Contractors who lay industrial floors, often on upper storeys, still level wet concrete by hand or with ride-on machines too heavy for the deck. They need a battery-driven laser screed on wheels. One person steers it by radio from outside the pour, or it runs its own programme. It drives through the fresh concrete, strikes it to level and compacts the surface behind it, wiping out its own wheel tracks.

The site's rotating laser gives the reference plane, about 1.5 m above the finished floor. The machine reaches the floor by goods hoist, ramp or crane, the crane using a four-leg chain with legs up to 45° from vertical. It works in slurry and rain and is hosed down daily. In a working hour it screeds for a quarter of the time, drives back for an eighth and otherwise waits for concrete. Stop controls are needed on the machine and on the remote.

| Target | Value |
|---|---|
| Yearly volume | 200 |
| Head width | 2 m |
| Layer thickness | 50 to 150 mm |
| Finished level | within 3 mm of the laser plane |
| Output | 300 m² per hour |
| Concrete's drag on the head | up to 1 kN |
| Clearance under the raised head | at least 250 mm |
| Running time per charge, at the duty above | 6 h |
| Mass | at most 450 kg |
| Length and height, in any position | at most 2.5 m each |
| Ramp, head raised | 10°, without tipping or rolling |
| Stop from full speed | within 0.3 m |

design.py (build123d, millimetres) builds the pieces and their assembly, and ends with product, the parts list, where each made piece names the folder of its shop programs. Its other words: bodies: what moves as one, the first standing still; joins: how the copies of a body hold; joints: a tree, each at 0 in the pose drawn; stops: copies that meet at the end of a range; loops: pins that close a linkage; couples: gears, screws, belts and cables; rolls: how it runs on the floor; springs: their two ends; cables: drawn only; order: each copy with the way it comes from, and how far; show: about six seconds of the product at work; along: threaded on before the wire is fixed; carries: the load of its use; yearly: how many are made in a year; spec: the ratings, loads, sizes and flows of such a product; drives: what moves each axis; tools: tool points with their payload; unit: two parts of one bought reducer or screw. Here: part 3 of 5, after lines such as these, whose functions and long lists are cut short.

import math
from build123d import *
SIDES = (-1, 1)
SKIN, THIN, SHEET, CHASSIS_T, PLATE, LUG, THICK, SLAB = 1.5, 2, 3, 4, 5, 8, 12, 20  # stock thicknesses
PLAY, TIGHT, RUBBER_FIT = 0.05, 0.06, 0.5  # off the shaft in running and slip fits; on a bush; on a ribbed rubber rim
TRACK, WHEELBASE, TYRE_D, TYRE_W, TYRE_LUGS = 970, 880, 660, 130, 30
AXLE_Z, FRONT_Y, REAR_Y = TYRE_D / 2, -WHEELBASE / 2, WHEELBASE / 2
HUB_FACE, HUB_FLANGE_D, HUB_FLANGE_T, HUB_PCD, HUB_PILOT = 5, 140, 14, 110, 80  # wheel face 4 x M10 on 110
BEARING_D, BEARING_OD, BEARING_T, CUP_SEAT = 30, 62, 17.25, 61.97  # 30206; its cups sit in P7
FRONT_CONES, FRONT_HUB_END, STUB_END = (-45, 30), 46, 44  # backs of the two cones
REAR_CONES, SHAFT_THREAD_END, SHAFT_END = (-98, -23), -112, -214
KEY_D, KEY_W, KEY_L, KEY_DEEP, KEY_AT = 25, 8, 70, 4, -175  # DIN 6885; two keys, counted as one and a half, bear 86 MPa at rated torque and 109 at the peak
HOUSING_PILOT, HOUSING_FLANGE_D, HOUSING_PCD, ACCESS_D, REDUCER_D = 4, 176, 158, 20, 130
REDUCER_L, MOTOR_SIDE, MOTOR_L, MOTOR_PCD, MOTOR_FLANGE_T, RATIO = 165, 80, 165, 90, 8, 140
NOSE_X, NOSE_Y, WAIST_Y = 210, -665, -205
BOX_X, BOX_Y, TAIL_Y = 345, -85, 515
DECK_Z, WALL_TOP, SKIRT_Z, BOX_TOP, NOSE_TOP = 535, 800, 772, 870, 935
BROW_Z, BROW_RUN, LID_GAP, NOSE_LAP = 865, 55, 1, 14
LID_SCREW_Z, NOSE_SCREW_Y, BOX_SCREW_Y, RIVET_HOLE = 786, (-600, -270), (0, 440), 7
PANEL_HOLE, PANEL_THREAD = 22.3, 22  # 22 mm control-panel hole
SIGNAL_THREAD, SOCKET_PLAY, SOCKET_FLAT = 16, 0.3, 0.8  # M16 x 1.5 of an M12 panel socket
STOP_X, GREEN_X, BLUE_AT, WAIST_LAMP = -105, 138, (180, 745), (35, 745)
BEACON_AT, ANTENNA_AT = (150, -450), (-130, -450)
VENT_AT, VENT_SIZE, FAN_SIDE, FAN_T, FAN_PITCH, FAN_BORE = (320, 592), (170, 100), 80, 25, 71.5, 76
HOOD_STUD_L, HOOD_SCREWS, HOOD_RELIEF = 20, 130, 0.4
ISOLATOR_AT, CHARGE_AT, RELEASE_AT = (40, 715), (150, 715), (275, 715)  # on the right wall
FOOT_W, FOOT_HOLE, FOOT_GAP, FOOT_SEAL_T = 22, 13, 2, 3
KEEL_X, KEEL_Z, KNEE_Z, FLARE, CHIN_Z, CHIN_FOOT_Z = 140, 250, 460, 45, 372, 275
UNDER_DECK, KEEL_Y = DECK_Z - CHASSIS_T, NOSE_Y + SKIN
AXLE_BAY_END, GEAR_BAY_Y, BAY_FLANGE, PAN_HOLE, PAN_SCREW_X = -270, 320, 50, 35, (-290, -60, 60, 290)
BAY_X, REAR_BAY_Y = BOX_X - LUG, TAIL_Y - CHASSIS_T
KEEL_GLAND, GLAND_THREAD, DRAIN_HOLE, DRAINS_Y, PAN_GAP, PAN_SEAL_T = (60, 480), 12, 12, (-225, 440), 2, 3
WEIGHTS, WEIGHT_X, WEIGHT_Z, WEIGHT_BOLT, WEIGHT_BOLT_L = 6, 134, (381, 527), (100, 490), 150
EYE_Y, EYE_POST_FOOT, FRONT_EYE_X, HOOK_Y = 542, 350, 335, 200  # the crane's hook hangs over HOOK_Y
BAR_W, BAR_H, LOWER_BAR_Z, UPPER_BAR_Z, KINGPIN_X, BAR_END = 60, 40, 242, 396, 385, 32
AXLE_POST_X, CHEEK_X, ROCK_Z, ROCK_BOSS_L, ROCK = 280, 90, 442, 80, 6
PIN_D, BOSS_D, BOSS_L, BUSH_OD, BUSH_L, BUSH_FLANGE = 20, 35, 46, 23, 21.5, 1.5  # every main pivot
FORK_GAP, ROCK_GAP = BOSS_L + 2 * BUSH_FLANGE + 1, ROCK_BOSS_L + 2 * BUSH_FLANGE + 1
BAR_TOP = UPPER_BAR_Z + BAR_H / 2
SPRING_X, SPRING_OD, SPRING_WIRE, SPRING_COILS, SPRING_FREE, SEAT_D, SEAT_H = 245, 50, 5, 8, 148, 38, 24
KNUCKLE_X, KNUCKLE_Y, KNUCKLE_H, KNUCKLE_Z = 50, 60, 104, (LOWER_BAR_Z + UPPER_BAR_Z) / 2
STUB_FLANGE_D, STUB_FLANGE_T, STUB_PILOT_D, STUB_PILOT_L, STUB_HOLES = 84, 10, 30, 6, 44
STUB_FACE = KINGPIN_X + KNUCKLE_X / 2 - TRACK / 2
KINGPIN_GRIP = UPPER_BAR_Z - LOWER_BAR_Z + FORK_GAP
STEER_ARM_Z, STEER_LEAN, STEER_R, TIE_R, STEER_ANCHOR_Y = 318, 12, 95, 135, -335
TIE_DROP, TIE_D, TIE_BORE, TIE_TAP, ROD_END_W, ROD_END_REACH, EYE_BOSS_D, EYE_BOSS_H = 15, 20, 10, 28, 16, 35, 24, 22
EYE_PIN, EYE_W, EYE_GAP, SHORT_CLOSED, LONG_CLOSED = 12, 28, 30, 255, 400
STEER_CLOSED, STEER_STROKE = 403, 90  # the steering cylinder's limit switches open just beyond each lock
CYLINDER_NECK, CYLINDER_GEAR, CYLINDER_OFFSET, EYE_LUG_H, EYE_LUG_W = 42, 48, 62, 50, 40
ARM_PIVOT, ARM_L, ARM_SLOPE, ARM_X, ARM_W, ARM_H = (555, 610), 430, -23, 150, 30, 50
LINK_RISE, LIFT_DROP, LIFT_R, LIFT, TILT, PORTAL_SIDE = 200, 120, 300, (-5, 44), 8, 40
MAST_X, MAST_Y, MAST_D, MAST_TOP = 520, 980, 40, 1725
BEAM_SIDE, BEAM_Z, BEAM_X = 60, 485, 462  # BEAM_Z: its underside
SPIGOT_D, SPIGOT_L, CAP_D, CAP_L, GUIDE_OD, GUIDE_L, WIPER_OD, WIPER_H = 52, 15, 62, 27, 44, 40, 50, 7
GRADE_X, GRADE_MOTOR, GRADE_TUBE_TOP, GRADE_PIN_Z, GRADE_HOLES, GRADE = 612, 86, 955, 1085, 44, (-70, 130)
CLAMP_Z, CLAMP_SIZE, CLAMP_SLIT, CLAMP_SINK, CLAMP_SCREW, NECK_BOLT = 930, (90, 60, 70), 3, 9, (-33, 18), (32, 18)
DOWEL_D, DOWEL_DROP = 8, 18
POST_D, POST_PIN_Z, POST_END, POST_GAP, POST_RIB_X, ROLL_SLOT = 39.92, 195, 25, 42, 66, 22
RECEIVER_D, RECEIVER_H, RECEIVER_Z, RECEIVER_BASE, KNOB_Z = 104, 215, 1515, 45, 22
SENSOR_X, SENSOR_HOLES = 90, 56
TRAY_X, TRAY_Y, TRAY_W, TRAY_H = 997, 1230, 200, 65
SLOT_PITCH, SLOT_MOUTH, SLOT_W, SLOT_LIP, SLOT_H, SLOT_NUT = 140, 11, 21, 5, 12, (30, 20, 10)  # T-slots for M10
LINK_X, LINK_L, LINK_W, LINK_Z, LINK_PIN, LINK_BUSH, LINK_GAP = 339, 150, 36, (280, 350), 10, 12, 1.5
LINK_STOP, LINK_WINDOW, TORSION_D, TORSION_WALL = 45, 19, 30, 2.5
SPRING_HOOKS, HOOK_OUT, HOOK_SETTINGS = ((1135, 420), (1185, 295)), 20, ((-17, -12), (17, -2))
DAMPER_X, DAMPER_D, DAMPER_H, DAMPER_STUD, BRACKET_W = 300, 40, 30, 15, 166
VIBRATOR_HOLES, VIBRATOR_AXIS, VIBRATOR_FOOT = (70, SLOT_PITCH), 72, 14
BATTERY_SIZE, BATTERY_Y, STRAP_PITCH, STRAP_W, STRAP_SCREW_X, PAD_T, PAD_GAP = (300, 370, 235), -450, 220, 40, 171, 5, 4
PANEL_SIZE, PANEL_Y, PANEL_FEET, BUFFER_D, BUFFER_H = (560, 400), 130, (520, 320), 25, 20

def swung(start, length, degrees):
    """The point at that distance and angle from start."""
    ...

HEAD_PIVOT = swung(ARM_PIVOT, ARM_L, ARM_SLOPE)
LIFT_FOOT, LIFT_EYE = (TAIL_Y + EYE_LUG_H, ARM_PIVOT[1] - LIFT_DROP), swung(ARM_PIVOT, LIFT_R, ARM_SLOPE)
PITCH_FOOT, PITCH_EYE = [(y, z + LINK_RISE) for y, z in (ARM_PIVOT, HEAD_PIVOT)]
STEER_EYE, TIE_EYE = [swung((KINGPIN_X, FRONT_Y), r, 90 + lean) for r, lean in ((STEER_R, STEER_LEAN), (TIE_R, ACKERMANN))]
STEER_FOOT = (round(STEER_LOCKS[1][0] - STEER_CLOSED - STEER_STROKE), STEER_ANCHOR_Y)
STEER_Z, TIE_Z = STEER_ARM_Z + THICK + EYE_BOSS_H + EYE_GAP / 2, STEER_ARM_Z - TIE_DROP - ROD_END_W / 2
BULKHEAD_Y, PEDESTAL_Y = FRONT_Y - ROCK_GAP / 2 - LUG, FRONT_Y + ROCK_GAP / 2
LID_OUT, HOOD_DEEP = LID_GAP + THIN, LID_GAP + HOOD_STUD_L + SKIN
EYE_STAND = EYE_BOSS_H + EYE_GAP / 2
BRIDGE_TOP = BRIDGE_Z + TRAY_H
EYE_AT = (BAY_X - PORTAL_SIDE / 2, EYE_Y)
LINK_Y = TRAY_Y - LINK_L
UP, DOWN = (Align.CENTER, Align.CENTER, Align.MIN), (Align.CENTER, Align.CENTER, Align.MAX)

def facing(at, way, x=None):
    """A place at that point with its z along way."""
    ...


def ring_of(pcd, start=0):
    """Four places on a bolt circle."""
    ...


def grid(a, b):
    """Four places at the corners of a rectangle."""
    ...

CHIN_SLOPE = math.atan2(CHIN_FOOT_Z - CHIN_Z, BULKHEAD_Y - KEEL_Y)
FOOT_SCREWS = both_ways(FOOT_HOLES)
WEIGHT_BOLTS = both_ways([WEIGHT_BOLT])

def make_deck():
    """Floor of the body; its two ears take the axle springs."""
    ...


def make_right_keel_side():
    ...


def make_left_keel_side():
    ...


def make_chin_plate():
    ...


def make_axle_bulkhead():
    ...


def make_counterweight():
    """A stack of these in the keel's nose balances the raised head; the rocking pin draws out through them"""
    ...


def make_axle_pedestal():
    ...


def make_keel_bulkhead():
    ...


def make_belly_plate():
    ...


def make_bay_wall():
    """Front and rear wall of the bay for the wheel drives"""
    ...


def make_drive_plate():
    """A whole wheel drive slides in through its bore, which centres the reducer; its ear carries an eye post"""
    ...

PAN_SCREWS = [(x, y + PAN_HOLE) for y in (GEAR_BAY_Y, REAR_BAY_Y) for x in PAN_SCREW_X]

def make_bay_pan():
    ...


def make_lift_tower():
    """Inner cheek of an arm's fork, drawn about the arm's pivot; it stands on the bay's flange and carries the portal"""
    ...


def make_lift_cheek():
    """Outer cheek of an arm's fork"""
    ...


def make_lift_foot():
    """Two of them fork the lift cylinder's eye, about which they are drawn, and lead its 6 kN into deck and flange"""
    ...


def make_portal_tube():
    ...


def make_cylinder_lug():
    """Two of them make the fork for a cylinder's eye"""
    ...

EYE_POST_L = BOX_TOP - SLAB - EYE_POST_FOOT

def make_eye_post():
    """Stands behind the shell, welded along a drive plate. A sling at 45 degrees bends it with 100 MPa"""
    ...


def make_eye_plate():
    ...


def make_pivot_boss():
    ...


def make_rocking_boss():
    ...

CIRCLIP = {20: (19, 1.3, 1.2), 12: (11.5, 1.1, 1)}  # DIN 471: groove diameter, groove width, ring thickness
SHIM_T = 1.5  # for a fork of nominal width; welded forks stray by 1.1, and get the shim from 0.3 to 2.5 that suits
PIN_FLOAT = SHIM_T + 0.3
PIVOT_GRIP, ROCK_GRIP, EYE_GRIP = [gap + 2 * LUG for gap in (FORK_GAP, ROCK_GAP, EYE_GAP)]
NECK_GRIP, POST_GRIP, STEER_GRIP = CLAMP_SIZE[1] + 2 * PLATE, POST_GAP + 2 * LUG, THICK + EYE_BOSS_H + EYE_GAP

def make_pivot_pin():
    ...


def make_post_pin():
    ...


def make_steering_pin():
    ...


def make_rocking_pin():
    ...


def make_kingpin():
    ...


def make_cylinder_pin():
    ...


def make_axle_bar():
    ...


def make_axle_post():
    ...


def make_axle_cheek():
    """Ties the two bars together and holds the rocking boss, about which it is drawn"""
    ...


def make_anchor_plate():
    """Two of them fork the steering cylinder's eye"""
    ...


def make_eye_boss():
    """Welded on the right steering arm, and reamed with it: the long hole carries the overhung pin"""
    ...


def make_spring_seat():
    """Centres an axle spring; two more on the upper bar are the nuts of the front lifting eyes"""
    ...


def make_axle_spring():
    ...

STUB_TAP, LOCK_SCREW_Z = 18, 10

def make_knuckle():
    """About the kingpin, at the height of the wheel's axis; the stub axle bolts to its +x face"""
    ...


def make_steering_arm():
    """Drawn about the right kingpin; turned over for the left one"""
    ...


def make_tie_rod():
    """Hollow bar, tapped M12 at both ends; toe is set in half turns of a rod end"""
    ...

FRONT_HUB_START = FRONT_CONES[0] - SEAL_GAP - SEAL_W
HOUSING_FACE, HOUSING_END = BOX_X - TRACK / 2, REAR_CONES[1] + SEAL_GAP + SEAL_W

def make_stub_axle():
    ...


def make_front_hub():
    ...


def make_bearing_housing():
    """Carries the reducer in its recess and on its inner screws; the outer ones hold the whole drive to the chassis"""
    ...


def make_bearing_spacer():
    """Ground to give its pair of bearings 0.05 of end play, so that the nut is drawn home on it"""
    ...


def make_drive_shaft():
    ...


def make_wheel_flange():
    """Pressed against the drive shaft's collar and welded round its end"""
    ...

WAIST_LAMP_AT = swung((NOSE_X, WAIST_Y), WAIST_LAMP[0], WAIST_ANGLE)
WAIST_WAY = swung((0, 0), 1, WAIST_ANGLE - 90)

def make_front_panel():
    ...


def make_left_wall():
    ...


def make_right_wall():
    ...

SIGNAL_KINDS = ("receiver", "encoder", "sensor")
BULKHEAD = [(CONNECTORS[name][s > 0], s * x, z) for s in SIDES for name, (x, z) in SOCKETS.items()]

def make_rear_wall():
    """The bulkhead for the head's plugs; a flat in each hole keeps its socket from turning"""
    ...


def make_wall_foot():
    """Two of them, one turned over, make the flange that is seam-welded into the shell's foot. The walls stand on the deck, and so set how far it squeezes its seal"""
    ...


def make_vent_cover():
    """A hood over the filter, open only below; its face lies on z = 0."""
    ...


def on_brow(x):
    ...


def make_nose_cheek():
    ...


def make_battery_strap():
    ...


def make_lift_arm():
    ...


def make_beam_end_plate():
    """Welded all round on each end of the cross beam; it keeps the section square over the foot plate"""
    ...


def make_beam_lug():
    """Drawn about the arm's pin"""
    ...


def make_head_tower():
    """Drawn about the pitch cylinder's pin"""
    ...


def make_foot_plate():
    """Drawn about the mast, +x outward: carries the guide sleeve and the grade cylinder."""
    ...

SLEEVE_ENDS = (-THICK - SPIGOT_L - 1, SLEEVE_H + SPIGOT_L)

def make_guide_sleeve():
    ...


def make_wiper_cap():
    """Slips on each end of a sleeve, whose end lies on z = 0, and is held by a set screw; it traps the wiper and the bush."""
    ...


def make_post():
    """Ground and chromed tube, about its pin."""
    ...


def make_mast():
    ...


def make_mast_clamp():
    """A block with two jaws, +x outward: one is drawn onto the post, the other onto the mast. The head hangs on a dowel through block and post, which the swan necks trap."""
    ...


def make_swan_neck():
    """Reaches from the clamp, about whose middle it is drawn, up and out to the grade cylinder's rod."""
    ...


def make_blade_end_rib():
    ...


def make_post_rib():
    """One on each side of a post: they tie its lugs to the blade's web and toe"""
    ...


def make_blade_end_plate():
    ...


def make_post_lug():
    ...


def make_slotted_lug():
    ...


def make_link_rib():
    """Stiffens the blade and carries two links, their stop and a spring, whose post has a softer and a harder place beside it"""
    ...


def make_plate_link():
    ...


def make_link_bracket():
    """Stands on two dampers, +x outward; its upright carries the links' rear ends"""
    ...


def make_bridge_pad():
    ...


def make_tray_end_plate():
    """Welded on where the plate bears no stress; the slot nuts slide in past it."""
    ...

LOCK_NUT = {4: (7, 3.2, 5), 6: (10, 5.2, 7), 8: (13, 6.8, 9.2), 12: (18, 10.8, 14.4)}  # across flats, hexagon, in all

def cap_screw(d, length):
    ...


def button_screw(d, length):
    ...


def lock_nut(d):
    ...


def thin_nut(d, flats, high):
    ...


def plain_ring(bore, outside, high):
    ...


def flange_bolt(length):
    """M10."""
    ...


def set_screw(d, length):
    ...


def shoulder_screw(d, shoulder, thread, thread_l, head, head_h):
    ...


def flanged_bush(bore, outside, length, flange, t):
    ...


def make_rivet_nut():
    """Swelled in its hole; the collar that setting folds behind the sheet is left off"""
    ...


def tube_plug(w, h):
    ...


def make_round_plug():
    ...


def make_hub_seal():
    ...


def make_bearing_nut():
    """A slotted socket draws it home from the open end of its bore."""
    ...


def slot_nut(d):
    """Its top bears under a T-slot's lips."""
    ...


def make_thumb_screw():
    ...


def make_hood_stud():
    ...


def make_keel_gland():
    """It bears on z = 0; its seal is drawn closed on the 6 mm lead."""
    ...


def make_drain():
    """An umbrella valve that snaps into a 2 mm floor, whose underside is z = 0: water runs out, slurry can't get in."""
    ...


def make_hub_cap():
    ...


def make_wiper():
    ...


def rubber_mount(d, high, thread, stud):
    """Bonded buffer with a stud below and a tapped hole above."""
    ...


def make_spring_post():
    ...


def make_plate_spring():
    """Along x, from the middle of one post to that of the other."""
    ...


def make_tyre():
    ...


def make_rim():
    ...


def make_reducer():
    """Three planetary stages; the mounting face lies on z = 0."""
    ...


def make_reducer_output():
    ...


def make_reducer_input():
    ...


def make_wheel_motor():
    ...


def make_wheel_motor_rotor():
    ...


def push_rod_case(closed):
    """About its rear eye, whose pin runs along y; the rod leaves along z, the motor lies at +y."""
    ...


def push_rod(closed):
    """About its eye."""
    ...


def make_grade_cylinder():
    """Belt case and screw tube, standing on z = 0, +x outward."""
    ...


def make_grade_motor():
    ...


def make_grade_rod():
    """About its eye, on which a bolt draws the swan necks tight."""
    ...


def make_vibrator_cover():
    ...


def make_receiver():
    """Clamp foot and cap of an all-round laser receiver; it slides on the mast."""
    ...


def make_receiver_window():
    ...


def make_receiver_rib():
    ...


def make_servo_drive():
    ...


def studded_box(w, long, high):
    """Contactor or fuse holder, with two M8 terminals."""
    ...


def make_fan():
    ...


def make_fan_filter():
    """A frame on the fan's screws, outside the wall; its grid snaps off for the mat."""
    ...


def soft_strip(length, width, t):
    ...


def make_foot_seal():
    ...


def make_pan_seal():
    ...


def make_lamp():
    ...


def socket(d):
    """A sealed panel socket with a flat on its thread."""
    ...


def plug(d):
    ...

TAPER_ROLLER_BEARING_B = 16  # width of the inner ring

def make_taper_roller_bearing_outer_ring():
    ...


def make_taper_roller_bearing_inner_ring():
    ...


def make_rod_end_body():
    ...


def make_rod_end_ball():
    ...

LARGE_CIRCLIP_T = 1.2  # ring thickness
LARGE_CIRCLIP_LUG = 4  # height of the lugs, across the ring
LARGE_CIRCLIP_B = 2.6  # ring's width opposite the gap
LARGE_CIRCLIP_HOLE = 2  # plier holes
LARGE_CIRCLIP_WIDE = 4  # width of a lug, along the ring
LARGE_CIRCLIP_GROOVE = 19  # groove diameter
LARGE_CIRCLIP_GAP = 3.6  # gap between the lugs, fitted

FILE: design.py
def make_large_circlip_ring():
    inner = LARGE_CIRCLIP_GROOVE / 2  # it sits on the groove's floor
    across = LARGE_CIRCLIP_GAP / 2 + LARGE_CIRCLIP_WIDE / 2  # from the middle to a plier hole
    with BuildPart() as ring:
        with BuildSketch() as flat:
            with Locations((0, 0.2 * LARGE_CIRCLIP_B)):
                Circle(inner + 0.8 * LARGE_CIRCLIP_B)  # off centre: the ring thins towards its lugs
            with Locations((-across, -0.6 * inner), (across, -0.6 * inner)):
                Rectangle(LARGE_CIRCLIP_WIDE, inner + LARGE_CIRCLIP_LUG, align=(Align.CENTER, Align.MAX))
            Circle(inner + LARGE_CIRCLIP_LUG, mode=Mode.INTERSECT)
            Circle(inner, mode=Mode.SUBTRACT)
            Rectangle(LARGE_CIRCLIP_GAP, inner + 2 * LARGE_CIRCLIP_LUG, align=(Align.CENTER, Align.MAX), mode=Mode.SUBTRACT)
            fillet(flat.vertices(), 0.15 * LARGE_CIRCLIP_B)
            down = math.sqrt((inner + LARGE_CIRCLIP_LUG - LARGE_CIRCLIP_HOLE) ** 2 - across**2)
            with Locations((-across, -down), (across, -down)):
                Circle(LARGE_CIRCLIP_HOLE / 2, mode=Mode.SUBTRACT)  # for the pliers
        extrude(amount=LARGE_CIRCLIP_T)
    return ring.part


SMALL_CIRCLIP_T = 1  # ring thickness
SMALL_CIRCLIP_LUG = 3.3  # height of the lugs, across the ring
SMALL_CIRCLIP_B = 1.8  # ring's width opposite the gap
SMALL_CIRCLIP_HOLE = 1.7  # plier holes
SMALL_CIRCLIP_WIDE = 3.4  # width of a lug, along the ring
SMALL_CIRCLIP_GROOVE = 11.5  # groove diameter
SMALL_CIRCLIP_GAP = 3.3  # gap between the lugs, fitted


def make_small_circlip_ring():
    inner = SMALL_CIRCLIP_GROOVE / 2  # it sits on the groove's floor
    across = SMALL_CIRCLIP_GAP / 2 + SMALL_CIRCLIP_WIDE / 2  # from the middle to a plier hole
    with BuildPart() as ring:
        with BuildSketch() as flat:
            with Locations((0, 0.2 * SMALL_CIRCLIP_B)):
                Circle(inner + 0.8 * SMALL_CIRCLIP_B)  # off centre: the ring thins towards its lugs
            with Locations((-across, -0.6 * inner), (across, -0.6 * inner)):
                Rectangle(SMALL_CIRCLIP_WIDE, inner + SMALL_CIRCLIP_LUG, align=(Align.CENTER, Align.MAX))
            Circle(inner + SMALL_CIRCLIP_LUG, mode=Mode.INTERSECT)
            Circle(inner, mode=Mode.SUBTRACT)
            Rectangle(SMALL_CIRCLIP_GAP, inner + 2 * SMALL_CIRCLIP_LUG, align=(Align.CENTER, Align.MAX), mode=Mode.SUBTRACT)
            fillet(flat.vertices(), 0.15 * SMALL_CIRCLIP_B)
            down = math.sqrt((inner + SMALL_CIRCLIP_LUG - SMALL_CIRCLIP_HOLE) ** 2 - across**2)
            with Locations((-across, -down), (across, -down)):
                Circle(SMALL_CIRCLIP_HOLE / 2, mode=Mode.SUBTRACT)  # for the pliers
        extrude(amount=SMALL_CIRCLIP_T)
    return ring.part


PARALLEL_KEY_B = 8  # width
PARALLEL_KEY_H = 7  # height
PARALLEL_KEY_L = KEY_L  # length over the round ends
PARALLEL_KEY_CHAMFER = 0.3  # chamfer of the long edges


def make_parallel_key_key():
    with BuildPart() as key:
        with BuildSketch():
            SlotOverall(PARALLEL_KEY_L, PARALLEL_KEY_B)
        extrude(amount=PARALLEL_KEY_H)
        chamfer(key.faces().sort_by(Axis.Z)[0].edges() + key.faces().sort_by(Axis.Z)[-1].edges(), PARALLEL_KEY_CHAMFER)
    return key.part


EYE_BOLT_D = 12  # thread, major diameter
EYE_BOLT_PITCH = 1.75  # thread pitch
EYE_BOLT_L = 20.5  # thread length below the collar
EYE_BOLT_COLLAR = 30  # collar diameter
EYE_BOLT_E = 10  # collar height
EYE_BOLT_OUTER = 54  # ring, outer diameter
EYE_BOLT_INNER = 30  # ring, inner diameter
EYE_BOLT_H = 53  # from the seat to the ring's top


def make_eye_bolt_bolt():
    wire = (EYE_BOLT_OUTER - EYE_BOLT_INNER) / 2
    middle = EYE_BOLT_H - EYE_BOLT_OUTER / 2
    with BuildPart() as bolt:
        Cylinder(EYE_BOLT_D / 2, EYE_BOLT_L, align=(Align.CENTER, Align.CENTER, Align.MAX))
        chamfer(bolt.faces().sort_by(Axis.Z)[0].edges(), EYE_BOLT_PITCH * 0.6)
        # the collar rises as a cone into the ring
        Cylinder(EYE_BOLT_COLLAR / 2, 0.45 * EYE_BOLT_E, align=(Align.CENTER, Align.CENTER, Align.MIN))
        with Locations((0, 0, 0.45 * EYE_BOLT_E)):
            Cone(0.49 * EYE_BOLT_COLLAR, 0.28 * wire, 0.55 * EYE_BOLT_E, align=(Align.CENTER, Align.CENTER, Align.MIN))
        with Locations(Location((0, 0, middle), (90, 0, 0))):
            Torus(EYE_BOLT_OUTER / 2 - wire / 2, wire / 2)
    return bolt.part


EMERGENCY_STOP_D = 22  # threaded body in the hole
EMERGENCY_STOP_COLLAR = 29.5  # collar diameter
EMERGENCY_STOP_COLLAR_H = 11  # collar height
EMERGENCY_STOP_HEAD = 40  # mushroom head diameter
EMERGENCY_STOP_HEAD_H = 19  # head height
EMERGENCY_STOP_RISE = 39  # head's top above the panel, without a key
EMERGENCY_STOP_TRAVEL = 5  # travel to the latch
EMERGENCY_STOP_KEY_D = 0  # lock barrel in the head, 0 for twist release
EMERGENCY_STOP_PANEL = 2  # panel thickness that it is drawn for
EMERGENCY_STOP_MAX_PANEL = 5  # thickest panel
EMERGENCY_STOP_NUT = 29  # fixing ring diameter
EMERGENCY_STOP_NUT_H = 6  # fixing ring height
EMERGENCY_STOP_DEEP = 47  # depth behind the panel's front, without solder tabs
EMERGENCY_STOP_BLOCK_W = 10  # width of one contact block
EMERGENCY_STOP_BLOCK_L = 38  # length of the contact blocks
EMERGENCY_STOP_BLOCKS = 2  # contact blocks side by side
EMERGENCY_STOP_SCREW = 5.5  # head of a terminal screw, turned from behind (0: solder tabs)
EMERGENCY_STOP_TERM_W = 0  # solder tab's width (0: screw terminals)
EMERGENCY_STOP_TERM_T = 0  # solder tab's thickness
EMERGENCY_STOP_TERM_L = 0  # solder tab's length


def make_emergency_stop_body():
    with BuildPart() as body:
        Cylinder(EMERGENCY_STOP_COLLAR / 2, EMERGENCY_STOP_COLLAR_H, align=(Align.CENTER, Align.CENTER, Align.MIN))
        fillet(body.edges().group_by(Axis.Z)[-1], 1.2)
        Cylinder(EMERGENCY_STOP_D / 2, EMERGENCY_STOP_MAX_PANEL + EMERGENCY_STOP_NUT_H + 2, rotation=(180, 0, 0), align=(Align.CENTER, Align.CENTER, Align.MIN))
        with Locations((0, 0, EMERGENCY_STOP_COLLAR_H)):
            Cylinder(0.41 * EMERGENCY_STOP_D + 0.15, 2 * EMERGENCY_STOP_TRAVEL + 2, mode=Mode.SUBTRACT)  # the head's stem slides here
    return body.part


def make_emergency_stop_head():
    with BuildPart() as head:
        with Locations((0, 0, EMERGENCY_STOP_RISE - EMERGENCY_STOP_HEAD_H / 2)):
            Cylinder(EMERGENCY_STOP_HEAD / 2, EMERGENCY_STOP_HEAD_H)
        fillet(head.edges().group_by(Axis.Z)[-1], 0.5 * EMERGENCY_STOP_HEAD_H)
        fillet(head.edges().group_by(Axis.Z)[0], 1.5)
        with Locations((0, 0, EMERGENCY_STOP_COLLAR_H - 0.8)):
            Cylinder(0.41 * EMERGENCY_STOP_D, EMERGENCY_STOP_RISE - EMERGENCY_STOP_COLLAR_H - 2, align=(Align.CENTER, Align.CENTER, Align.MIN))
        if EMERGENCY_STOP_KEY_D:
            with Locations((0, 0, EMERGENCY_STOP_RISE - 1)):
                Cylinder(EMERGENCY_STOP_KEY_D / 2, 5, align=(Align.CENTER, Align.CENTER, Align.MIN))
            with Locations((0, 0, EMERGENCY_STOP_RISE + 4)):
                Box(2, 0.55 * EMERGENCY_STOP_KEY_D, 6, mode=Mode.SUBTRACT)  # keyway
        else:
            with BuildSketch(Plane.XY.offset(EMERGENCY_STOP_RISE)):  # arrows that show the way to turn
                for a in (0, 120, 240):
                    SlotArc(CenterArc((0, 0), 0.19 * EMERGENCY_STOP_HEAD, a, 60), 0.035 * EMERGENCY_STOP_HEAD)
                    with Locations(Location((0.19 * EMERGENCY_STOP_HEAD * math.cos(math.radians(a)), 0.19 * EMERGENCY_STOP_HEAD * math.sin(math.radians(a)), 0), (0, 0, a + 30))):
                        RegularPolygon(0.07 * EMERGENCY_STOP_HEAD, 3)
            extrude(amount=-0.7, mode=Mode.SUBTRACT)
    return head.part


def make_emergency_stop_nut():
    with BuildPart() as nut:
        with Locations((0, 0, -EMERGENCY_STOP_PANEL - EMERGENCY_STOP_NUT_H / 2)):
            Cylinder(EMERGENCY_STOP_NUT / 2, EMERGENCY_STOP_NUT_H)
            with PolarLocations(EMERGENCY_STOP_NUT / 2, 12):
                Cylinder(0.05 * EMERGENCY_STOP_NUT, EMERGENCY_STOP_NUT_H, mode=Mode.SUBTRACT)
            Cylinder(EMERGENCY_STOP_D / 2, EMERGENCY_STOP_NUT_H, mode=Mode.SUBTRACT)
    return nut.part


def make_emergency_stop_contacts():
    top = -EMERGENCY_STOP_MAX_PANEL - EMERGENCY_STOP_NUT_H - 2
    with BuildPart() as contacts:
        with Locations((0, 0, top - 3)):
            Box(EMERGENCY_STOP_COLLAR, EMERGENCY_STOP_COLLAR, 6)  # coupling on the body's end
        fillet(contacts.edges().filter_by(Axis.Z), 2)
        with Locations((0, 0, (top - 6 - EMERGENCY_STOP_DEEP) / 2)):
            with GridLocations(EMERGENCY_STOP_BLOCK_W, 0, EMERGENCY_STOP_BLOCKS, 1):
                Box(EMERGENCY_STOP_BLOCK_W - 0.3, EMERGENCY_STOP_BLOCK_L, EMERGENCY_STOP_DEEP + top - 6)
        if EMERGENCY_STOP_SCREW:
            with GridLocations(EMERGENCY_STOP_BLOCK_W, EMERGENCY_STOP_BLOCK_L, EMERGENCY_STOP_BLOCKS, 2):
                with Locations((0, 0, 8 - EMERGENCY_STOP_DEEP)):
                    Box(4.5, 12, 4.5, mode=Mode.SUBTRACT)  # the wire goes in at the block's end
            with GridLocations(EMERGENCY_STOP_BLOCK_W, EMERGENCY_STOP_BLOCK_L - 10, EMERGENCY_STOP_BLOCKS, 2):
                with Locations((0, 0, -EMERGENCY_STOP_DEEP)):
                    Cylinder(EMERGENCY_STOP_SCREW / 2 + 0.5, 6, mode=Mode.SUBTRACT)
                with Locations((0, 0, 2.2 - EMERGENCY_STOP_DEEP)):
                    Cylinder(EMERGENCY_STOP_SCREW / 2, 2.4)  # terminal screw, sunk
                with Locations((0, 0, 1 - EMERGENCY_STOP_DEEP)):
                    Box(EMERGENCY_STOP_SCREW, 1, 1.6, mode=Mode.SUBTRACT)
        else:
            with Locations((0, 0, -EMERGENCY_STOP_DEEP - EMERGENCY_STOP_TERM_L / 2)):
                with GridLocations(EMERGENCY_STOP_BLOCK_W, EMERGENCY_STOP_BLOCK_L - 1.6 * EMERGENCY_STOP_TERM_W, EMERGENCY_STOP_BLOCKS, 2):
                    Box(EMERGENCY_STOP_TERM_W, EMERGENCY_STOP_TERM_T, EMERGENCY_STOP_TERM_L)
    return contacts.part


HEXAGON_STANDOFF_MALE_M = 3  # both threads, major diameter
HEXAGON_STANDOFF_MALE_PITCH = 0.5  # thread pitch
HEXAGON_STANDOFF_MALE_L = 10  # length of the hexagon, the height that it gives
HEXAGON_STANDOFF_MALE_STUD = 6  # stud length
HEXAGON_STANDOFF_MALE_AF = 5.5  # width across flats
HEXAGON_STANDOFF_MALE_DEPTH = 6  # female thread depth


def make_hexagon_standoff_male_standoff():
    up, down = (Align.CENTER, Align.CENTER, Align.MIN), (Align.CENTER, Align.CENTER, Align.MAX)
    with BuildPart() as standoff:
        Cylinder(0.59 * HEXAGON_STANDOFF_MALE_AF, HEXAGON_STANDOFF_MALE_L, align=up)
        chamfer(standoff.edges().filter_by(GeomType.CIRCLE), 0.08 * HEXAGON_STANDOFF_MALE_AF)  # turned ends, which cut the hexagon's corners
        with BuildSketch():
            RegularPolygon(HEXAGON_STANDOFF_MALE_AF / 2, 6, major_radius=False, rotation=30)
        extrude(amount=HEXAGON_STANDOFF_MALE_L, mode=Mode.INTERSECT)
        with Locations((0, 0, HEXAGON_STANDOFF_MALE_L)):
            Cylinder(HEXAGON_STANDOFF_MALE_M / 2, HEXAGON_STANDOFF_MALE_DEPTH, align=down, mode=Mode.SUBTRACT)  # female thread, at its major diameter
        Cylinder(HEXAGON_STANDOFF_MALE_M / 2 - 0.65 * HEXAGON_STANDOFF_MALE_PITCH, 1.5 * HEXAGON_STANDOFF_MALE_PITCH, align=down)  # undercut
        with Locations((0, 0, -1.5 * HEXAGON_STANDOFF_MALE_PITCH)):
            Cylinder(HEXAGON_STANDOFF_MALE_M / 2, HEXAGON_STANDOFF_MALE_STUD - 1.5 * HEXAGON_STANDOFF_MALE_PITCH, align=down)  # stud
        chamfer(standoff.edges().group_by(Axis.Z)[0], 0.6 * HEXAGON_STANDOFF_MALE_PITCH)
    return standoff.part


STAR_KNOB_D = 40  # diameter over the lobes
STAR_KNOB_H = 26  # height
STAR_KNOB_HUB = 14  # hub diameter
STAR_KNOB_HUB_H = 13  # hub's face to the lobes' underside
STAR_KNOB_THREAD = 8  # thread diameter
STAR_KNOB_PITCH = 1.25  # thread pitch
STAR_KNOB_INSERT = 9  # diameter of the steel moulded in
STAR_KNOB_STUD = 25  # stud length below the hub (0: threaded bush)
STAR_KNOB_BORE = 14  # thread depth of the bush (in a knob with a stud: depth of its anchor)


def make_star_knob_knob():
    with BuildPart() as knob:
        with BuildSketch(Plane.XY.offset(STAR_KNOB_HUB_H)) as star:
            Circle(STAR_KNOB_D / 2)
            with PolarLocations(STAR_KNOB_D * 0.56, 7):
                Circle(STAR_KNOB_D * 0.15, mode=Mode.SUBTRACT)
            fillet(star.vertices(), STAR_KNOB_D * 0.06)
        extrude(amount=STAR_KNOB_H - STAR_KNOB_HUB_H)
        with Locations((0, 0, STAR_KNOB_H - STAR_KNOB_D * 0.9)):
            Sphere(STAR_KNOB_D * 0.9, mode=Mode.INTERSECT)  # domed top
        fillet(knob.faces().sort_by(Axis.Z)[-1].edges(), STAR_KNOB_D * 0.03)
        Cylinder(STAR_KNOB_HUB / 2, STAR_KNOB_HUB_H, align=(Align.CENTER, Align.CENTER, Align.MIN))
        Cylinder(STAR_KNOB_INSERT / 2, STAR_KNOB_BORE + 1, align=(Align.CENTER, Align.CENTER, Align.MIN), mode=Mode.SUBTRACT)
    return knob.part


def make_star_knob_insert():
    with BuildPart() as insert:
        Cylinder(STAR_KNOB_INSERT / 2, STAR_KNOB_BORE + 1, align=(Align.CENTER, Align.CENTER, Align.MIN))
        if STAR_KNOB_STUD:
            Cylinder(STAR_KNOB_THREAD / 2, STAR_KNOB_STUD, align=(Align.CENTER, Align.CENTER, Align.MAX))
            chamfer(insert.edges().sort_by(Axis.Z)[0], STAR_KNOB_PITCH * 0.6)
        else:
            Cylinder(STAR_KNOB_THREAD / 2, STAR_KNOB_BORE, align=(Align.CENTER, Align.CENTER, Align.MIN), mode=Mode.SUBTRACT)
    return insert.part


# ---------------------------------------------------------------- places

X, Y, Z = Vector(1, 0, 0), Vector(0, 1, 0), Vector(0, 0, 1)
FLIP = Rot(180, 0, 0)


def across(y, t, x=0, z=0):
    """A plate drawn in x and z that fills y to y + t."""
    return facing((x, y + t, z), -Y, X)


def along(x, at=(0, 0), turn=0):
    """A plate drawn in y and z that rises from x, turned about its origin."""
    return facing((x, *at), X, (0, *swung((0, 0), 1, turn)))


def pair(x, t, at=(0, 0), turn=0):
    """The left and the right plate of thickness t, x from the middle."""
    return [along(-x - t, at, turn), along(x, at, turn)]


def outward(s, x, y, z):
    """For a piece whose +x points outward on either side."""
    return Location((s * x, y, z), (0, 0, 90 - 90 * s))


def aimed(a, b, pin):
    """Places for a cylinder's case at a and its rod at b."""
    way = Vector(b) - Vector(a)
    return [facing(p, way, pin.cross(way)) for p in (a, b)]


def back_to_back(cones):
    return [Pos(0, 0, cones[0] + BEARING_T) * FLIP, Pos(0, 0, cones[1] - BEARING_T)]


def clipped(place, d, grip):
    """The circlip's place on a pin."""
    return place * Pos(0, 0, -grip - PIN_FLOAT - CIRCLIP[d][2] - 0.05)


FRONT_HUBS, REAR_HUBS = [[facing((s * TRACK / 2, y, AXLE_Z), s * X, Z) for s in SIDES] for y in (FRONT_Y, REAR_Y)]
HUBS = FRONT_HUBS + REAR_HUBS
BEARINGS = [hub * at for hubs, cones in ((FRONT_HUBS, FRONT_CONES), (REAR_HUBS, REAR_CONES)) for hub in hubs for at in back_to_back(cones)]
REDUCERS = [hub * Pos(0, 0, HOUSING_FACE) for hub in REAR_HUBS]
MOTORS = [at * Pos(0, 0, -REDUCER_L) for at in REDUCERS]
KNUCKLES = [outward(s, KINGPIN_X, FRONT_Y, AXLE_Z) for s in SIDES]
TIE_ENDS = [outward(-s, -TIE_EYE[0], TIE_EYE[1], TIE_Z) for s in SIDES]
STUD_ALONG_X = facing((0, 0, 0), -X, Y)
ROCK_AT = facing((0, FRONT_Y, ROCK_Z), -Y)
BOSSES = [Pos(s * KINGPIN_X, FRONT_Y, z) for s in SIDES for z in (LOWER_BAR_Z, UPPER_BAR_Z)] + [facing((s * ARM_X, *at), X) for s in SIDES for at in (ARM_PIVOT, HEAD_PIVOT)]
BUSHES = [at * end * Pos(0, 0, length / 2) for at, length in [*[(at, BOSS_L) for at in BOSSES], (ROCK_AT, ROCK_BOSS_L)] for end in (FLIP, Pos())]
KINGPINS = [Pos(s * KINGPIN_X, FRONT_Y, UPPER_BAR_Z + BOSS_L / 2 + BUSH_FLANGE) for s in SIDES]
ROCK_PIN = ROCK_AT * Pos(0, 0, ROCK_GRIP / 2)
PIVOT_PINS = [facing((s * (ARM_X + PIVOT_GRIP / 2), *at), s * X) for at in (ARM_PIVOT, HEAD_PIVOT) for s in SIDES]
POST_PINS = [facing((s * MAST_X, MAST_Y + POST_GRIP / 2, POST_PIN_Z), Y) for s in SIDES]
CYLINDER_PINS = [*[facing((-EYE_GRIP / 2, *at), -X) for at in (LIFT_FOOT, LIFT_EYE, PITCH_FOOT, PITCH_EYE)], Pos(*STEER_FOOT, STEER_Z + EYE_GRIP / 2)]
ROD_BOLTS = [facing((s * GRADE_X, MAST_Y - NECK_GRIP / 2, GRADE_PIN_Z), -Y) for s in SIDES]
STEERING = aimed((*STEER_FOOT, STEER_Z), (*STEER_EYE, STEER_Z), Z)
ANCHORS, EYE_BOSS = [Pos(*STEER_FOOT, STEER_Z + z) for z in (EYE_GAP / 2, -EYE_GAP / 2 - LUG)], Pos(*STEER_EYE, STEER_Z - EYE_STAND)
STEER_PIN = EYE_BOSS * Pos(0, 0, -THICK) * FLIP
LIFTING, PITCHING = aimed((0, *LIFT_FOOT), (0, *LIFT_EYE), X), aimed((0, *PITCH_FOOT), (0, *PITCH_EYE), -X)
ARM_WAY = Vector(0, *swung((0, 0), 1, ARM_SLOPE))
ARMS = [facing((s * ARM_X, *swung(ARM_PIVOT, ARM_L / 2, ARM_SLOPE)), ARM_WAY, X) for s in SIDES]
BEAM_AT = along(0, (MAST_Y, BEAM_Z + BEAM_SIDE / 2))
SLEEVES = [outward(s, MAST_X, MAST_Y, BEAM_Z) for s in SIDES]
SLEEVE_MOUTHS = [at * end for at in SLEEVES for end in (Pos(0, 0, SLEEVE_ENDS[0]) * FLIP, Pos(0, 0, SLEEVE_ENDS[1]))]
CAP_SCREWS = [at * facing((0, (SPIGOT_D - PLAY) / 2 + 5, -SPIGOT_L / 2), Y) for at in SLEEVE_MOUTHS]
CLAMPS = [outward(s, MAST_X, MAST_Y, CLAMP_Z) for s in SIDES]
RECEIVERS = [Pos(s * MAST_X, MAST_Y, RECEIVER_Z) for s in SIDES]
KNOB_AT = facing((-MAST_D / 2 - STAR_KNOB_STUD, 0, KNOB_Z), -X)
GRADE_MOTORS = [Pos(s * (GRADE_X + GRADE_MOTOR), MAST_Y, BEAM_Z) for s in SIDES]
GRADES = [outward(s, GRADE_X, MAST_Y, BEAM_Z) for s in SIDES]
SENSOR_AT = Pos(SENSOR_X, MAST_Y, BEAM_Z + BEAM_SIDE)
LINK_PIVOTS = [(s, y, z) for s in SIDES for z in LINK_Z for y in (LINK_Y, TRAY_Y)]
LINK_STOPS = [(s, LINK_Y + LINK_STOP, LINK_Z[1]) for s in SIDES]
DAMPERS, VIBRATOR_SCREWS = grid(2 * DAMPER_X, SLOT_PITCH), grid(*VIBRATOR_HOLES)
VIBRATOR_AT = along(0, (TRAY_Y, BRIDGE_TOP + VIBRATOR_AXIS))
HOOK_SLOPE = math.degrees(math.atan2(SPRING_HOOKS[1][1] - SPRING_HOOKS[0][1], SPRING_HOOKS[1][0] - SPRING_HOOKS[0][0]))
LID_SCREWS = [facing((s * x, y, LID_SCREW_Z), s * X) for s in SIDES for x, ys in ((NOSE_X, NOSE_SCREW_Y), (BOX_X, BOX_SCREW_Y)) for y in ys]
VENTS = [facing((s * BOX_X, *VENT_AT), s * X, s * Y) for s in SIDES]
HOOD_NUTS = [at * Pos(s * HOOD_SCREWS / 2, 0, 0) for at in VENTS for s in SIDES]
EYES = [(s * x, y, z) for x, y, z in ((FRONT_EYE_X, FRONT_Y, BAR_TOP + SEAT_H), (*EYE_AT, BOX_TOP)) for s in SIDES]
GLAND_AT = across(AXLE_BAY_END, 0, *KEEL_GLAND)
LARGE_PINS = [(at, grip) for pins, grip in ((PIVOT_PINS, PIVOT_GRIP), (POST_PINS, POST_GRIP), (KINGPINS, KINGPIN_GRIP), ([ROCK_PIN], ROCK_GRIP)) for at in pins]
SMALL_PINS = [(at, grip) for pins, grip in ((CYLINDER_PINS, EYE_GRIP), ([STEER_PIN], STEER_GRIP)) for at in pins]
PLUGS = {kind: [facing((x, TAIL_Y, z), Y, X) for other, x, z in BULKHEAD if other == kind] for kind, _, _ in BULKHEAD}
POWER_PLUGS, SIGNAL_PLUGS = [[at for kind in PLUGS if (kind in SIGNAL_KINDS) == signal for at in PLUGS[kind]] for signal in (False, True)]
BLUE_LAMPS = [facing((BLUE_AT[0], NOSE_Y, BLUE_AT[1]), -Y), facing((-WAIST_LAMP_AT[0], WAIST_LAMP_AT[1], WAIST_LAMP[1]), (-WAIST_WAY[0], WAIST_WAY[1], 0))]

ISOLATOR, CHARGE, RELEASE = [facing((BOX_X, *at), X, Y) for at in (ISOLATOR_AT, CHARGE_AT, RELEASE_AT)]
LID_FITTINGS = [on_brow(STOP_X), on_brow(GREEN_X), Pos(*BEACON_AT, NOSE_TOP), Pos(*ANTENNA_AT, NOSE_TOP)]
PANEL_NUTS = [at * Pos(0, 0, -t) * FLIP for places, t in ((LID_FITTINGS[1:], THIN), ([*BLUE_LAMPS, CHARGE, RELEASE, *POWER_PLUGS], SKIN)) for at in places] + [ISOLATOR]

if __name__ == "__main__":
    bay_wall, drive_plate, lift_tower, lift_cheek, cylinder_lug, eye_post = make_bay_wall(), make_drive_plate(), make_lift_tower(), make_lift_cheek(), make_cylinder_lug(), make_eye_post()
    axle_bar, axle_post, axle_cheek, pivot_boss, spring_seat, axle_spring = make_axle_bar(), make_axle_post(), make_axle_cheek(), make_pivot_boss(), make_spring_seat(), make_axle_spring()
    knuckle, steering_arm, stub_axle, front_hub, kingpin, pivot_pin = make_knuckle(), make_steering_arm(), make_stub_axle(), make_front_hub(), make_kingpin(), make_pivot_pin()
    housing, drive_shaft, tyre, rim, cup, cone, hub_seal = make_bearing_housing(), make_drive_shaft(), make_tyre(), make_rim(), make_taper_roller_bearing_outer_ring(), make_taper_roller_bearing_inner_ring(), make_hub_seal()
    reducer, reducer_input, reducer_output, wheel_motor, rotor = make_reducer(), make_reducer_input(), make_reducer_output(), make_wheel_motor(), make_wheel_motor_rotor()
    bearing_nut, hub_cap, key, wheel_bolt, kingpin_screw, rod_end, rod_end_ball = make_bearing_nut(), make_hub_cap(), make_parallel_key_key(), flange_bolt(20), set_screw(8, 16), make_rod_end_body(), make_rod_end_ball()
    wall_foot, vent_cover, fan, nose_cheek, rivet_nut, lifting_eye, strap = make_wall_foot(), make_vent_cover(), make_fan(), make_nose_cheek(), make_rivet_nut(), make_eye_bolt_bolt(), make_battery_strap()
    servo_drive, standoff, lamp, panel_nut = make_servo_drive(), make_hexagon_standoff_male_standoff(), make_lamp(), thin_nut(PANEL_THREAD, 27, 6)
    lift_arm, beam_lug, head_tower, foot_plate, sleeve, wiper_cap, wiper = make_lift_arm(), make_beam_lug(), make_head_tower(), make_foot_plate(), make_guide_sleeve(), make_wiper_cap(), make_wiper()
    post, mast, round_plug, clamp, swan_neck = make_post(), make_mast(), make_round_plug(), make_mast_clamp(), make_swan_neck()
    cylinder_pin, post_pin, anchor_plate, lift_foot, post_rib = make_cylinder_pin(), make_post_pin(), make_anchor_plate(), make_lift_foot(), make_post_rib()
    fan_filter, strap_pad, cap_set_screw, vibrator_bolt = make_fan_filter(), soft_strip(BATTERY_SIZE[0] - 20, STRAP_W, PAD_T), set_screw(4, 5), flange_bolt(30)
    grade_cylinder, grade_motor, grade_rod, long_case, long_rod = make_grade_cylinder(), make_grade_motor(), make_grade_rod(), push_rod_case(LONG_CLOSED), push_rod(LONG_CLOSED)
    receiver, window, receiver_rib, knob, knob_stud = make_receiver(), make_receiver_window(), make_receiver_rib(), make_star_knob_knob(), make_star_knob_insert()
    end_rib, end_plate, post_lug_, slotted_lug, link_rib, link = make_blade_end_rib(), make_blade_end_plate(), make_post_lug(), make_slotted_lug(), make_link_rib(), make_plate_link()
    bracket, tray_end, bridge_pad, spring_post, plate_spring = make_link_bracket(), make_tray_end_plate(), make_bridge_pad(), make_spring_post(), make_plate_spring()
    bush, link_bush, guide_bush = flanged_bush(PIN_D, BUSH_OD, BUSH_L, 30, BUSH_FLANGE), flanged_bush(LINK_PIN, LINK_BUSH, 9, 18, 1), plain_ring(MAST_D, GUIDE_OD + TIGHT, GUIDE_L)
    damper, buffer, large_clip, small_clip = rubber_mount(DAMPER_D, DAMPER_H, 8, DAMPER_STUD), rubber_mount(BUFFER_D, BUFFER_H, 6, 18), make_large_circlip_ring(), make_small_circlip_ring()
    link_screw, link_nut, spacer, jam_nut = shoulder_screw(10, 10, 8, 13, 16, 7), thin_nut(8, 13, 4), plain_ring(12.5, 18, TIE_DROP), thin_nut(12, 18, 6)
    beam_end_plate, bar_plug, vibrator_cover = make_beam_end_plate(), tube_plug(BAR_W, BAR_H), make_vibrator_cover()
    counterweight, eye_plate, wheel_flange, bearing_spacer, drain, thumb_screw = make_counterweight(), make_eye_plate(), make_wheel_flange(), make_bearing_spacer(), make_drain(), make_thumb_screw()
    power_socket, power_plug, signal_socket, signal_plug, signal_nut = socket(PANEL_THREAD), plug(PANEL_THREAD), socket(SIGNAL_THREAD), plug(SIGNAL_THREAD), thin_nut(SIGNAL_THREAD, 19, 2.8)
    large_shim, small_shim, dowel, contactor = plain_ring(PIN_D, 28, SHIM_T), plain_ring(EYE_PIN, 18, SHIM_T), Cylinder(DOWEL_D / 2, CLAMP_SIZE[1], align=UP), studded_box(56, 60, 62)
    large_slot_nut, small_slot_nut, hood_stud = slot_nut(10), slot_nut(8), make_hood_stud()
    cap = {size: cap_screw(*size) for size in ((3, 6), (4, 8), (5, 8), (5, 10), (6, 12), (6, 20), (8, 12), (8, 25), (8, 50), (8, 80), (10, 30), (12, 60), (12, 90), (12, WEIGHT_BOLT_L))}
    button = {size: button_screw(*size) for size in ((4, 40), (5, 10), (5, 16), (6, 10), (8, 20))}
    nut = {d: lock_nut(d) for d in LOCK_NUT}

    assembly = Compound(children=[
        Pos(0, 0, UNDER_DECK) * make_deck(),  # Deck-1
        Pos() * make_left_keel_side(),  # Left keel side-1
        Pos() * make_right_keel_side(),  # Right keel side-1
        Location((0, KEEL_Y, CHIN_Z), (math.degrees(CHIN_SLOPE), 0, 0)) * make_chin_plate(),  # Chin plate-1
        across(BULKHEAD_Y, LUG) * make_axle_bulkhead(),  # Axle bulkhead-1
        across(PEDESTAL_Y, LUG) * make_axle_pedestal(),  # Axle pedestal-1
        across(AXLE_BAY_END, THIN) * make_keel_bulkhead(),  # Keel bulkhead-1
        GLAND_AT * make_keel_gland(),  # Keel gland-1
        GLAND_AT * Pos(0, 0, -THIN) * FLIP * thin_nut(GLAND_THREAD, 15, 2.8),  # Gland nut-1
        *[across(BULKHEAD_Y - (k + 1) * SLAB, SLAB) * counterweight for k in range(WEIGHTS)],  # Counterweight
        *[facing((x, BULKHEAD_Y - WEIGHTS * SLAB, z), -Y) * cap[12, WEIGHT_BOLT_L] for x, z in WEIGHT_BOLTS],  # Weight bolt
        *[facing((x, BULKHEAD_Y + LUG, z), Y) * nut[12] for x, z in WEIGHT_BOLTS],  # Weight nut
        Pos(0, AXLE_BAY_END + THIN, KEEL_Z) * make_belly_plate(),  # Belly plate-1
        *[Pos(0, y, KEEL_Z) * bay_wall for y in (GEAR_BAY_Y, REAR_BAY_Y)],  # Bay wall
        *[at * drive_plate for at in pair(BAY_X, LUG, (REAR_Y, AXLE_Z))],  # Drive plate
        Pos(0, 0, KEEL_Z - PAN_GAP - THIN) * make_bay_pan(),  # Bay pan-1
        Pos(0, 0, KEEL_Z - PAN_GAP) * make_pan_seal(),  # Pan seal-1
        *[Pos(0, y, z) * drain for y, z in zip(DRAINS_Y, (KEEL_Z, KEEL_Z - PAN_GAP - THIN))],  # Drain
        *[Pos(x, y, KEEL_Z - PAN_GAP - THIN) * FLIP * button[5, 10] for x, y in PAN_SCREWS],  # Pan screw
        *[at * lift_tower for at in pair(ARM_X - FORK_GAP / 2 - LUG, LUG, ARM_PIVOT)],  # Lift tower
        *[at * lift_cheek for at in pair(ARM_X + FORK_GAP / 2, LUG, ARM_PIVOT)],  # Lift cheek
        along(0, (PITCH_FOOT[0], PITCH_FOOT[1] - EYE_LUG_H - PORTAL_SIDE / 2)) * make_portal_tube(),  # Portal tube-1
        *[at * lift_foot for at in pair(EYE_GAP / 2, LUG, LIFT_FOOT)],  # Lift foot
        *[at * cylinder_lug for eye, turn in ((PITCH_FOOT, 0), (LIFT_EYE, 90 + ARM_SLOPE)) for at in pair(EYE_GAP / 2, LUG, eye, turn)],  # Cylinder lug
        *[Pos(x, y, EYE_POST_FOOT + EYE_POST_L / 2) * eye_post for x, y, z in EYES[2:]],  # Eye post
        *[Pos(x, y, z - SLAB) * eye_plate for x, y, z in EYES[2:]],  # Eye plate

        *[along(0, (FRONT_Y, z)) * axle_bar for z in (LOWER_BAR_Z, UPPER_BAR_Z)],  # Axle bar
        *[facing((s * (KINGPIN_X + BAR_END), FRONT_Y, z), s * X, Y) * bar_plug for s in SIDES for z in (LOWER_BAR_Z, UPPER_BAR_Z)],  # Bar plug
        *[Pos(s * AXLE_POST_X, FRONT_Y, KNUCKLE_Z) * axle_post for s in SIDES],  # Axle post
        *[across(y, PLATE, 0, ROCK_Z) * axle_cheek for y in (FRONT_Y - BAR_W / 2 - PLATE, FRONT_Y + BAR_W / 2)],  # Axle cheek
        ROCK_AT * make_rocking_boss(),  # Rocking boss-1
        ROCK_PIN * make_rocking_pin(),  # Rocking pin-1
        *[at * pivot_boss for at in BOSSES],  # Pivot boss
        *[at * bush for at in BUSHES],  # Pivot bush
        *[at * anchor_plate for at in ANCHORS],  # Anchor plate
        *[Pos(s * x, FRONT_Y, z) * turn * spring_seat for x, z, turn in ((SPRING_X, BAR_TOP, Pos()), (SPRING_X, UNDER_DECK, FLIP), (FRONT_EYE_X, BAR_TOP, Pos())) for s in SIDES],  # Spring seat
        *[Pos(s * SPRING_X, FRONT_Y, BAR_TOP) * axle_spring for s in SIDES],  # Axle spring
        *[at * knuckle for at in KNUCKLES],  # Knuckle
        Location((-KINGPIN_X, FRONT_Y, STEER_ARM_Z + THICK), (0, 180, 0)) * steering_arm,  # Steering arm-1
        Pos(KINGPIN_X, FRONT_Y, STEER_ARM_Z) * steering_arm,  # Steering arm-2
        *[at * kingpin for at in KINGPINS],  # Kingpin
        *[at * facing((-(PIN_D - PLAY) / 2 - 16, 0, -LOCK_SCREW_Z), -X) * kingpin_screw for at in KNUCKLES],  # Kingpin screw
        *[hub * stub_axle for hub in FRONT_HUBS],  # Stub axle
        *[hub * Pos(x, y, STUB_FACE + STUB_FLANGE_T) * cap[8, 25] for hub in FRONT_HUBS for x, y in grid(STUB_HOLES, STUB_HOLES)],  # Stub screw
        *[hub * front_hub for hub in FRONT_HUBS],  # Front hub
        *[hub * Pos(0, 0, FRONT_HUB_END) * hub_cap for hub in FRONT_HUBS],  # Hub cap
        facing((0, TIE_EYE[1], TIE_Z), X) * make_tie_rod(),  # Tie rod-1
        *[at * STUD_ALONG_X * rod_end for at in TIE_ENDS],  # Rod end
        *[at * STUD_ALONG_X * rod_end_ball for at in TIE_ENDS],  # Rod end ball
        *[at * facing((ROD_END_REACH, 0, 0), -X) * jam_nut for at in TIE_ENDS],  # Jam nut
        *[at * Pos(0, 0, ROD_END_W / 2) * spacer for at in TIE_ENDS],  # Tie spacer
        *[at * Pos(0, 0, STEER_ARM_Z + THICK - TIE_Z) * cap[12, 60] for at in TIE_ENDS],  # Tie bolt
        *[at * Pos(0, 0, -ROD_END_W / 2) * FLIP * nut[12] for at in TIE_ENDS],  # Tie nut
        STEERING[0] * push_rod_case(STEER_CLOSED),  # Steering cylinder-1
        STEERING[1] * push_rod(STEER_CLOSED),  # Steering rod-1
        EYE_BOSS * make_eye_boss(),  # Eye boss-1
        STEER_PIN * make_steering_pin(),  # Steering pin-1

        *[hub * housing for hub in REAR_HUBS],  # Bearing housing
        *[hub * Pos(x, y, HOUSING_FACE + HUB_FLANGE_T) * cap[10, 30] for hub in REAR_HUBS for x, y in ring_of(HUB_PCD, 45)],  # Housing screw
        *[hub * Pos(x, y, HOUSING_FACE + HUB_FLANGE_T) * cap[8, 25] for hub in REAR_HUBS for x, y in ring_of(HOUSING_PCD, 45)],  # Drive screw
        *[hub * drive_shaft for hub in REAR_HUBS],  # Drive shaft
        *[hub * wheel_flange for hub in REAR_HUBS],  # Wheel flange
        *[hub * facing((s * (KEY_D / 2 - KEY_DEEP), 0, KEY_AT), s * X, Z) * key for hub in REAR_HUBS for s in SIDES],  # Key
        *[at * reducer for at in REDUCERS],  # Reducer
        *[at * reducer_input for at in REDUCERS],  # Reducer input
        *[at * reducer_output for at in REDUCERS],  # Reducer output
        *[at * wheel_motor for at in MOTORS],  # Wheel motor
        *[at * rotor for at in MOTORS],  # Wheel motor rotor
        *[at * Pos(x, y, -MOTOR_FLANGE_T) * FLIP * cap[6, 20] for at in MOTORS for x, y in ring_of(MOTOR_PCD, 45)],  # Motor screw
        *[at * cup for at in BEARINGS],  # Bearing cup
        *[at * cone for at in BEARINGS],  # Bearing cone
        *[hub * Pos(0, 0, cones[0] + TAPER_ROLLER_BEARING_B) * bearing_spacer for hubs, cones in ((FRONT_HUBS, FRONT_CONES), (REAR_HUBS, REAR_CONES)) for hub in hubs],  # Bearing spacer
        *[hub * at * hub_seal for hubs, at in ((FRONT_HUBS, Pos(0, 0, FRONT_HUB_START)), (REAR_HUBS, Pos(0, 0, HOUSING_END) * FLIP)) for hub in hubs],  # Hub seal
        *[hub * at * bearing_nut for hubs, at in ((FRONT_HUBS, Pos(0, 0, FRONT_CONES[1])), (REAR_HUBS, Pos(0, 0, REAR_CONES[0]) * FLIP)) for hub in hubs],  # Bearing nut
        *[hub * rim for hub in HUBS],  # Rim
        *[hub * tyre for hub in HUBS],  # Tyre
        *[hub * Pos(x, y, HUB_FACE + PLATE) * wheel_bolt for hub in HUBS for x, y in ring_of(HUB_PCD)],  # Wheel bolt

        across(NOSE_Y, SKIN) * make_front_panel(),  # Front panel-1
        Pos() * make_left_wall(),  # Left wall-1
        Pos() * make_right_wall(),  # Right wall-1
        across(TAIL_Y - SKIN, SKIN) * make_rear_wall(),  # Rear wall-1
        *[Location((0, 0, DECK_Z + FOOT_GAP + z), (0, turn, 0)) * wall_foot for z, turn in ((THIN, 180), (0, 0))],  # Wall foot
        Pos(0, 0, DECK_Z) * make_foot_seal(),  # Foot seal-1
        *[Pos(x, y, DECK_Z + FOOT_GAP + THIN) * cap[5, 8] for x, y in FOOT_SCREWS],  # Foot screw
        *[at * Pos(0, 0, HOOD_DEEP) * vent_cover for at in VENTS],  # Vent cover
        *[at * Pos(0, 0, LID_GAP) * hood_stud for at in HOOD_NUTS],  # Hood stud
        *[at * Pos(0, 0, HOOD_DEEP) * thumb_screw for at in HOOD_NUTS],  # Thumb screw
        *[at * fan_filter for at in VENTS],  # Fan filter
